**Hand-over after the visit: screw cap for a 5 mL sample tube**

The customer runs clinical and research labs. They fill 5 mL polypropylene tubes by pipette, then mix, spin, freeze and ship them. They need a screw cap, supplied loose, 2,000,000 a year. Staff wear gloves, often wet. Some samples are light-sensitive.

**It must fit the tube maker's own neck (no public standard):**
- Neck 17.3 mm, with one right-hand thread ridge 18.35 mm across, pitch 2.1 mm, running 480 degrees.
- Ridge crest 0.4 mm wide, its middle starting 2.1 mm below the rim. The load flank is at 40 degrees to the axis.
- Bore 15.0 mm, behind a cone 15.5 mm wide at the rim and 0.8 mm deep.
- Diameters are said to hold ±0.05 mm. These are drawing sizes; I have not measured tubes.

**What they ask for:**
- No leak at 95 kPa inside, the air transport figure, also after storage.
- Shut within 1.5 turns of the thread's first bite.
- No more than 0.4 N·m to turn before it comes up tight. The thread must not jump at 1 N·m, because some users overtighten.
- Height 10 mm at most. Racks hold tubes at 24 mm pitch, and they want at least 2 mm between caps.
- 1 g at most, since the tube's neck carries the cap in the centrifuge, at up to 17,000 g.
- Room on top for a handwritten number 4 mm high.
- Storage at -80 °C and in nitrogen vapour, down to -196 °C.
- Autoclaving at 121 °C for 20 minutes before use.
- Wiping with 70% ethanol or bleach.

# The design

**What the tube and the lab ask of the cap**

The inside pressure is small: 0.095 N/mm² on a 15 mm bore pushes the cap up with 17 N. Hand tightening, which I take as 0.5 N·m, and the 1 N·m overload matter more to the thread. The hard part is a seal that survives cold and long storage without relying on how hard someone tightened the cap.

**Sealing in the bore, not on the rim**

1. **A plug lip moulded in one with the cap.** I weigh two other seals.
   - A soft washer on the rim would be 15.5 to 17.3 mm across and about 1 mm thick. It fits the height limit, but it adds 2,000,000 pieces to place each year, and it seals only once it is squeezed at the end of the turn.
   - A bare panel on the rim needs no extra piece, but it is hard plastic on hard plastic and loses its grip as the tightening force relaxes.
   - A lip in the bore seals before the cap is tight, and inside pressure pushes it outward onto the bore.

2. **Bead 15.2 mm across, in a 15.0 mm bore.** The press is 0.2 mm. With both parts at their ±0.05 mm limits it stays between 0.1 and 0.3 mm. If the tube gave nothing, the lip's hoop strain would be 0.2/15.2 = 1.3%, or about 18 MPa at a modulus of 1,400 MPa. At 0.3 mm press that becomes 28 MPa, close to yield, so I don't press harder.

3. **A tapered lip, 2.0 mm high.** It is 0.7 mm thick at the root, before the 0.25 mm root radii, and 0.3 mm at the tip. From the bead back to the root its outside narrows by 0.1 mm a side, so the press is highest at the bead. The tip is 14.8 mm across and enters the bore freely.

4. **Bead 1.5 mm from the panel.** The tube's cone is 0.8 mm deep, so the bead ends 0.7 mm past it, in the straight bore. That is 120 degrees of turn before the stop.

5. **The tube's rim on the panel is the stop.** The rim's flat ring ends at 17.3 mm. The panel stays flat to about 17.45 mm, where the 0.5 mm corner radius begins.

**A thread shallow enough to strip**

6. **Stripped off the core, not unscrewed.** An unscrewing core needs a drive for every cavity. Stripping needs a rounded ridge, and I keep twice its depth under 5% of the bore. At 0.45 mm deep that is 0.9/18.5 = 4.9%. A 0.6 mm ridge would reach 6.5% and leave no clearance to the 17.3 mm neck.

7. **Ridge shape.** The flank facing the panel is at 40 degrees to the axis, to match the neck, and it also rides out of the core. The back flank is at 60 degrees. Crest and root corners are rounded at 0.3 mm. Each end fades over 24 degrees, so it starts easily under the neck's ridge. Overlap with the neck's ridge is 0.35 mm a side where they first meet at full depth.

8. **The thread bites before the lip arrives.** First bite comes 2.49 mm above the stop. The lip is 2.0 mm high, so the thread has hold before the lip's tip reaches the rim. Shutting takes 2.486/2.1 = 1.18 turns. The lead angle is about 2 degrees against a friction angle of 11 degrees (friction 0.2), so the thread holds itself.

9. **A plain mouth.** The bore is 18.6 mm at the mouth with a 0.5 mm entry radius. The mouth clears the neck's ridge by about 0.12 mm a side and centres the cap. The draft brings this down to 0.07 mm at the top of the neck's ridge when the cap is shut.

**Skirt and grip**

10. **Ribs for wet gloves.** Tightening to 0.5 N·m needs 500/21 = 24 N along the skirt at each of two fingers. Smooth plastic at a friction of 0.3 would need a pinch of about 80 N. There are six groups of eight axial ribs, 0.23 mm high. With an even number of groups, each has another opposite it for the thumb.

11. **A plain band at the open end**, 21 mm across and 1.4 mm high. It leaves a flat rim 0.7 mm wide for the ring that strips the cap. The skirt alone would leave under 0.5 mm. I estimate up to 600 N to strip, which is 13 MPa on that 45 mm² rim, still to be tested.

**A writing face with the gate in its middle**

12. **One central gate, 0.8 mm.** Melt spreads evenly outward, so no weld line crosses the lip. The scar sits in a dish 0.7 mm deep and ends 0.4 mm below the face. Around the dish is a flat ring 5.0 mm wide for writing.

13. **A boss behind the dish.** In a plain 1.0 mm panel the dish would leave 0.3 mm of wall at the gate. The boss brings this back to 0.9 mm at the foot of its dome and 1.3 mm at the centre beside the scar. Taking the panel as a disc simply supported at the skirt, 9.2 mm in radius and all at 0.9 mm, 95 kPa gives 1.24 × 0.095 × 9.2²/0.9² = 12 MPa.

14. **A bevelled closed edge.** The skirt is 0.96 mm thick between the ribs and the panel 1.0 mm. The bevel holds the corner between them to about 1.1 mm on the diagonal, where a square edge would make 1.6 mm.

**Material**

15. **Medical polypropylene, translucent amber.** It stands 121 °C, ethanol and bleach, and is springy enough for the lip and for stripping. It shrinks with the polypropylene tube, so the press holds in the cold. High-density polyethylene softens too near 121 °C.

**Making the cap**

- Injection moulding in a hardened multi-cavity tool with heated nozzles, which suits 2,000,000 a year and leaves no sprue.
- The tool parts at the rim, away from the seal. Outer faces and bore have 0.6 degrees of draft.
- A centre pin forms the boss and the lip's inside. A sleeve forms the bead, channel and thread.
- The cavity leaves first, then the pin draws back so the lip can spring inward, then a ring pushes the cap off the sleeve.
- The lip shrinks about 1.6%, or 0.24 mm, in the mould. Holding bead and thread to ±0.05 mm means correcting the steel after first shots.
- There are no bought parts.

**From mould to bag**

1. Mould, eject and let the caps settle for a day before gauging.
2. Inspect for a short lip, flash, dragged thread and ovality.
3. Screw samples on tubes; test leak and opening torque.
4. Bag loose. The user fits the cap to the tube.

**Check against the brief**

| Target | Verdict |
|---|---|
| Fit on the neck | Met on drawing sizes; measure real tubes before cutting steel |
| 95 kPa, also after storage | To be tested; I expect the lip's press to relax to about half |
| 1.5 turns | Met, 1.18 |
| 0.4 N·m before tight | To be tested; estimated peak 0.19, or 0.28 at 0.3 mm press |
| No jump at 1 N·m | To be tested; estimated 1.2 with both parts 0.05 mm off |
| Height 10 mm | Met, 8.5 mm |
| 2 mm between caps | Met for upright, centred tubes, 24 - 21 = 3 mm; that leaves 1 mm for the tubes' play in the rack, to be checked |
| 1 g | Met, 0.81 g |
| 17,000 g | To be tested; 0.00081 × 17,000 × 9.81 = 135 N on a 46 mm² rim is 2.9 MPa, and an angled rotor adds side load |
| 4 mm number | Met, 5.0 mm ring |
| -80 °C and nitrogen vapour | To be tested; polypropylene is brittle there, and the cap must never go into the liquid |
| 121 °C | To be tested, and only with the thread disengaged |
| Ethanol and bleach | To be tested on moulded caps |
| Light-sensitive samples | To be tested; amber dims light but does not block it |
| Wet gloves | Not shown; try the ribs at 0.5 N·m with wet gloves, and reshape them if they slip |

**Weak spots still open**

- The fit depends on ±0.05 mm. If cap and tube are each 0.1 mm off, the press can fall to zero and the thread may jump at about 0.9 N·m. If measured tubes are off by a steady amount, the cap's bead and thread diameters must be reset to suit. If they scatter more widely, the tube maker must hold the neck closer, which is still to be asked of the customer.
- If the gate breaks off with a tail longer than 0.4 mm, it stands above the writing face. Should first shots show this, the nozzles need valve gates.

design.py (build123d, millimetres) builds the pieces and their assembly, and ends with product, the parts list, where each made piece names the folder of its shop programs. Its other words: order: each copy with the way it comes from, and how far; yearly: how many are made in a year; spec: the ratings, loads, sizes and flows of such a product.

FILE: design.py
"""Amber screw cap with a plug lip for a 5 mL tube: one PP moulding, lying open end up."""
from math import pi, radians, sin, tan

from build123d import *


CAP_D, HEIGHT = 21, 8.5
BAND_H = 1.4  # plain ring at the open end
SKIRT_D = 20.5  # over the smooth lands, under the band
BEVEL_W, BEVEL_H = 0.9, 0.5  # round the closed end
BORE_D, ENTRY_R = 18.6, 0.5  # at the mouth; the bore is the thread's root
PANEL = 1
CORNER_R = 0.5  # between skirt and panel
DRAFT = tan(radians(0.6))

# Grip: groups of round ribs that run up to the band
GROUPS, RIBS, RIB_STEP = 6, 8, 4.4
RIB_CIRCLE_D, RIB_R = 20.35, 0.3
RIB_LENGTH = HEIGHT - BAND_H

# Plug lip: a tapered spring whose bead seals in the tube's bore before the tube's rim stops on the panel outside it
LIP_D, BEAD_H = 15.2, 1.5  # the bead's crest, held to 0.05 either way, and its height above the panel
RELIEF = 0.1
LIP_BORE_D, LIP_H, LIP_ROOT_R = 13.6, 2, 0.25
LEAD_IN, LIP_TIP, LIP_TIP_R = 0.2, 0.3, 0.1

# Centre boss: a low ring round a dome that spreads the melt; heights are above the panel
BOSS_D, BOSS_SLOPE = 9.2, 0.8
RING_D, RING_H = 6, 0.8
DOME_D, DOME_FOOT, DOME_H = 3.6, 0.6, 1
DISH_D, DISH_DEPTH = 8.6, 0.7  # in the outer face, keeps the wall under the boss even
GATE_D, SCAR_D, SCAR_H = 0.8, 1.1, 0.3  # the hot tip's scar in the dish: a cone that breaks at its small end

# Thread: the maker's own, one start, right hand; shallow and rounded at crest and roots, so that it strips off the core
PITCH, SPAN = 2.1, 480  # span in degrees
THREAD_DEPTH, CREST_W, THREAD_R = 0.45, 0.4, 0.3  # root and crest diameters are held to 0.05 either way
RAMP, BACK = 40, 60  # flanks to the axis: the ramp faces the panel, bears the load and rides out of the core
THREAD_TOP, THREAD_START = 6.4, 130  # height and bearing of the end at the mouth
FADE = 24  # degrees in which each end sinks into the wall

# The tube's neck that the cap is made for: the maker's own sizes, each diameter held to 0.05 either way
NECK_D, NECK_RIDGE_D = 17.3, 18.35  # its ridge has the cap's crest and ramp, and runs over the same span
NECK_START = 2.1  # from its rim to the middle of the crest where its ridge begins
NECK_BORE_D, MOUTH_D, MOUTH_H = 15, 15.5, 0.8  # its bore, and the cone that leads the lip into it

UP = (Align.CENTER, Align.CENTER, Align.MIN)


def grip_outline(inset):
    """The skirt with its ribs, smaller all round by inset than under the band."""
    with BuildSketch() as outline:
        Circle(SKIRT_D / 2 - inset)
        with PolarLocations(0, GROUPS, start_angle=-90):
            with PolarLocations(RIB_CIRCLE_D / 2, RIBS, start_angle=-RIB_STEP * (RIBS - 1) / 2, angular_range=RIB_STEP * RIBS):
                Circle(RIB_R - inset)
    return outline.sketch


def bore_radius(z):
    return BORE_D / 2 - DRAFT * (HEIGHT - z)


def hollow_section():
    """Half of the room inside: bore, rim channel, lip and centre boss."""
    corner = (bore_radius(PANEL), PANEL)
    lip_roots = [(LIP_D / 2 - RELIEF, PANEL), (LIP_BORE_D / 2, PANEL)]
    bead = (LIP_D / 2, PANEL + BEAD_H)
    lip_tip = [(LIP_D / 2 - LEAD_IN - across, PANEL + LIP_H) for across in (0, LIP_TIP)]
    boss_foot, dome_foot, dome_top = (BOSS_D / 2, PANEL), (DOME_D / 2, PANEL + DOME_FOOT), (0, PANEL + DOME_H)
    with BuildSketch() as section:
        with BuildLine():
            Polyline(dome_top, (0, HEIGHT), (BORE_D / 2, HEIGHT), corner, lip_roots[0], bead)
            TangentArc(bead, lip_tip[0], tangent=(RELIEF, BEAD_H))
            Polyline(*lip_tip, lip_roots[1], boss_foot)
            Spline(boss_foot, (RING_D / 2, PANEL + RING_H), dome_foot, tangents=[(-1, BOSS_SLOPE), (-1, 0), (-1, 0)])
            TangentArc(dome_top, dome_foot, tangent=(1, 0))
        make_face()
        for points, radius in (([corner], CORNER_R), (lip_roots, LIP_ROOT_R), (lip_tip, LIP_TIP_R)):
            fillet([section.vertices().sort_by_distance(point)[0] for point in points], radius)
    return section.sketch


def thread_ridge():
    """A rounded section, lofted down the helix; its foot lies just inside the wall."""
    foot, buried = THREAD_DEPTH + 0.02, THREAD_DEPTH + 0.2
    low, high = -CREST_W / 2 - foot / tan(radians(RAMP)), CREST_W / 2 + foot / tan(radians(BACK))
    corners = [(foot, high), (0, CREST_W / 2), (0, -CREST_W / 2), (foot, low)]
    with BuildSketch() as section:
        Polygon((buried, high + THREAD_R), (foot, high + THREAD_R), *corners, (foot, low - THREAD_R), (buried, low - THREAD_R), align=None)
        fillet([section.vertices().sort_by_distance(point)[0] for point in corners], THREAD_R)
    with BuildPart() as ridge:
        for angle in range(0, SPAN + 1, FADE // 3):
            z = THREAD_TOP - PITCH * angle / 360
            sunk = foot * max(1 - min(angle, SPAN - angle) / FADE, 0) ** 2
            with BuildSketch(Plane.XZ.rotated((0, 0, THREAD_START - angle))):
                with Locations((bore_radius(z) - THREAD_DEPTH + sunk, z)):
                    add(section.sketch)
        loft()
    return ridge.part


def make_cap():
    with BuildPart() as cap:
        # Ribbed skirt and band
        for z in (0, RIB_LENGTH):
            with BuildSketch(Plane.XY.offset(z)):
                add(grip_outline(DRAFT * (RIB_LENGTH - z)))
        loft(ruled=True)
        face_r = SKIRT_D / 2 - DRAFT * RIB_LENGTH - BEVEL_W
        Cone(face_r, face_r + HEIGHT * BEVEL_W / BEVEL_H, HEIGHT, align=UP, mode=Mode.INTERSECT)
        with Locations((0, 0, RIB_LENGTH)):
            Cone(CAP_D / 2 - DRAFT * BAND_H, CAP_D / 2, BAND_H, align=UP)
        # Inside, entry and thread
        with BuildSketch(Plane.XZ):
            add(hollow_section())
        revolve(axis=Axis.Z, mode=Mode.SUBTRACT)
        fillet(cap.faces().sort_by(Axis.Z)[-1].inner_wires()[0].edges(), ENTRY_R)
        add(thread_ridge())
        # Dish and gate scar
        Cone(DISH_D / 2, RING_D / 2, DISH_DEPTH, align=UP, mode=Mode.SUBTRACT)
        with Locations((0, 0, DISH_DEPTH - SCAR_H)):
            Cone(GATE_D / 2, SCAR_D / 2, SCAR_H, align=UP)
    return cap.part


if __name__ == "__main__":
    assembly = Compound(children=[
        Location((0, 0, 0)) * make_cap(),  # Cap-1
    ])

LEAK_TEST = 0.95  # bar
# Closing, in degrees from the thread's first bite
OVERLAP = NECK_RIDGE_D / 2 - bore_radius(THREAD_TOP) + THREAD_DEPTH
SHUT = round((THREAD_TOP - PANEL - NECK_START - CREST_W - OVERLAP / tan(radians(RAMP))) / PITCH * 360)
LIP_SEALS = SHUT - round((BEAD_H - MOUTH_H) / PITCH * 360)
LIP_MEETS, LIP_PEAK, RIM_LANDS = LIP_SEALS - 75, LIP_SEALS - 25, SHUT - 10
# Torques, in N mm
FRICTION, FREE_RUN, TIGHT = 0.2, 5, 500
LIP_RATE = 500  # N all round for each mm of press on the diameter, lip and neck together
LIP_FORCE = LIP_RATE * (LIP_D - NECK_BORE_D)
LIP_DRAG = round(FRICTION * LIP_FORCE * LIP_D / 2)
THREAD_ARM = PITCH / (2 * pi) + FRICTION * (NECK_RIDGE_D - OVERLAP) / 2 / sin(radians(RAMP))  # for each N along the axis
LIP_ENTRY = round(0.85 * (LIP_DRAG + LIP_FORCE * tan(radians(12)) * THREAD_ARM))  # the peak: 85% squeezed, on 12 degrees of the bead
CLOSING = [[0, FREE_RUN], [LIP_MEETS, FREE_RUN], [LIP_PEAK, LIP_ENTRY], [LIP_SEALS, LIP_DRAG], [RIM_LANDS, LIP_DRAG], [SHUT, TIGHT]]
# After storage the PP has relaxed to half
OPENING = [[SHUT, TIGHT / 2], [RIM_LANDS, LIP_DRAG / 2], [LIP_SEALS, LIP_DRAG / 2], [LIP_MEETS, FREE_RUN], [0, FREE_RUN]]
GRIP = {"grip": "Cap-1", "at": [0, -CAP_D / 2, RIB_LENGTH / 2], "source": "worked"}
ON_TUBE = {**GRIP, "mate": "tube 5", "hold": "tube 5", "by": ["thread friction", f"lip's bead {LIP_D - NECK_BORE_D:.1f} tight in the tube's bore", "tube's rim on the panel"]}

product = {
    "name": "Screw cap with plug lip for a 5 mL tube",
    "yearly": 2000000,
    "pieces": {"Cap": {"folder": "cap", "material": "PP medical", "finish": "#bc4a1c plastic"}},  # translucent amber
    "order": [{"put": ["Cap-1"]}],
    "spec": {
        "size": [CAP_D, CAP_D, HEIGHT], "grams": 0.81,
        "mates": [],  # thread and lip follow no standard: they fit the maker's own neck
        "neck": {"d": NECK_D, "ridge": NECK_RIDGE_D, "pitch": PITCH, "thread_start": NECK_START, "bore": NECK_BORE_D, "lead_in": [MOUTH_D, MOUTH_H]},
        "wetted": ["Cap-1"], "meets": ["water", "ethanol", "bleach", "autoclave"],
        "range_c": [-196, 121], "bar": LEAK_TEST, "rcf": 17000,
        "conditions": ["heated or autoclaved only with the thread disengaged", "below -86 C in nitrogen vapour only, never in the liquid"],
        "loads": [{"in": "Cap-1", "bar": LEAK_TEST}],  # it acts only inside the lip
        "acts": [
            {"act": "lift", **GRIP, "mate": "bench", "from": 0, "to": 30, "by": ["weight"], "curve": [[0, 0.008], [30, 0.008]]},
            {"act": "screw cap on", **ON_TUBE, "from": 0, "to": SHUT, "curve": CLOSING},
            {"act": "screw cap off", **ON_TUBE, "from": SHUT, "to": 0, "curve": OPENING},
        ],
    },
}
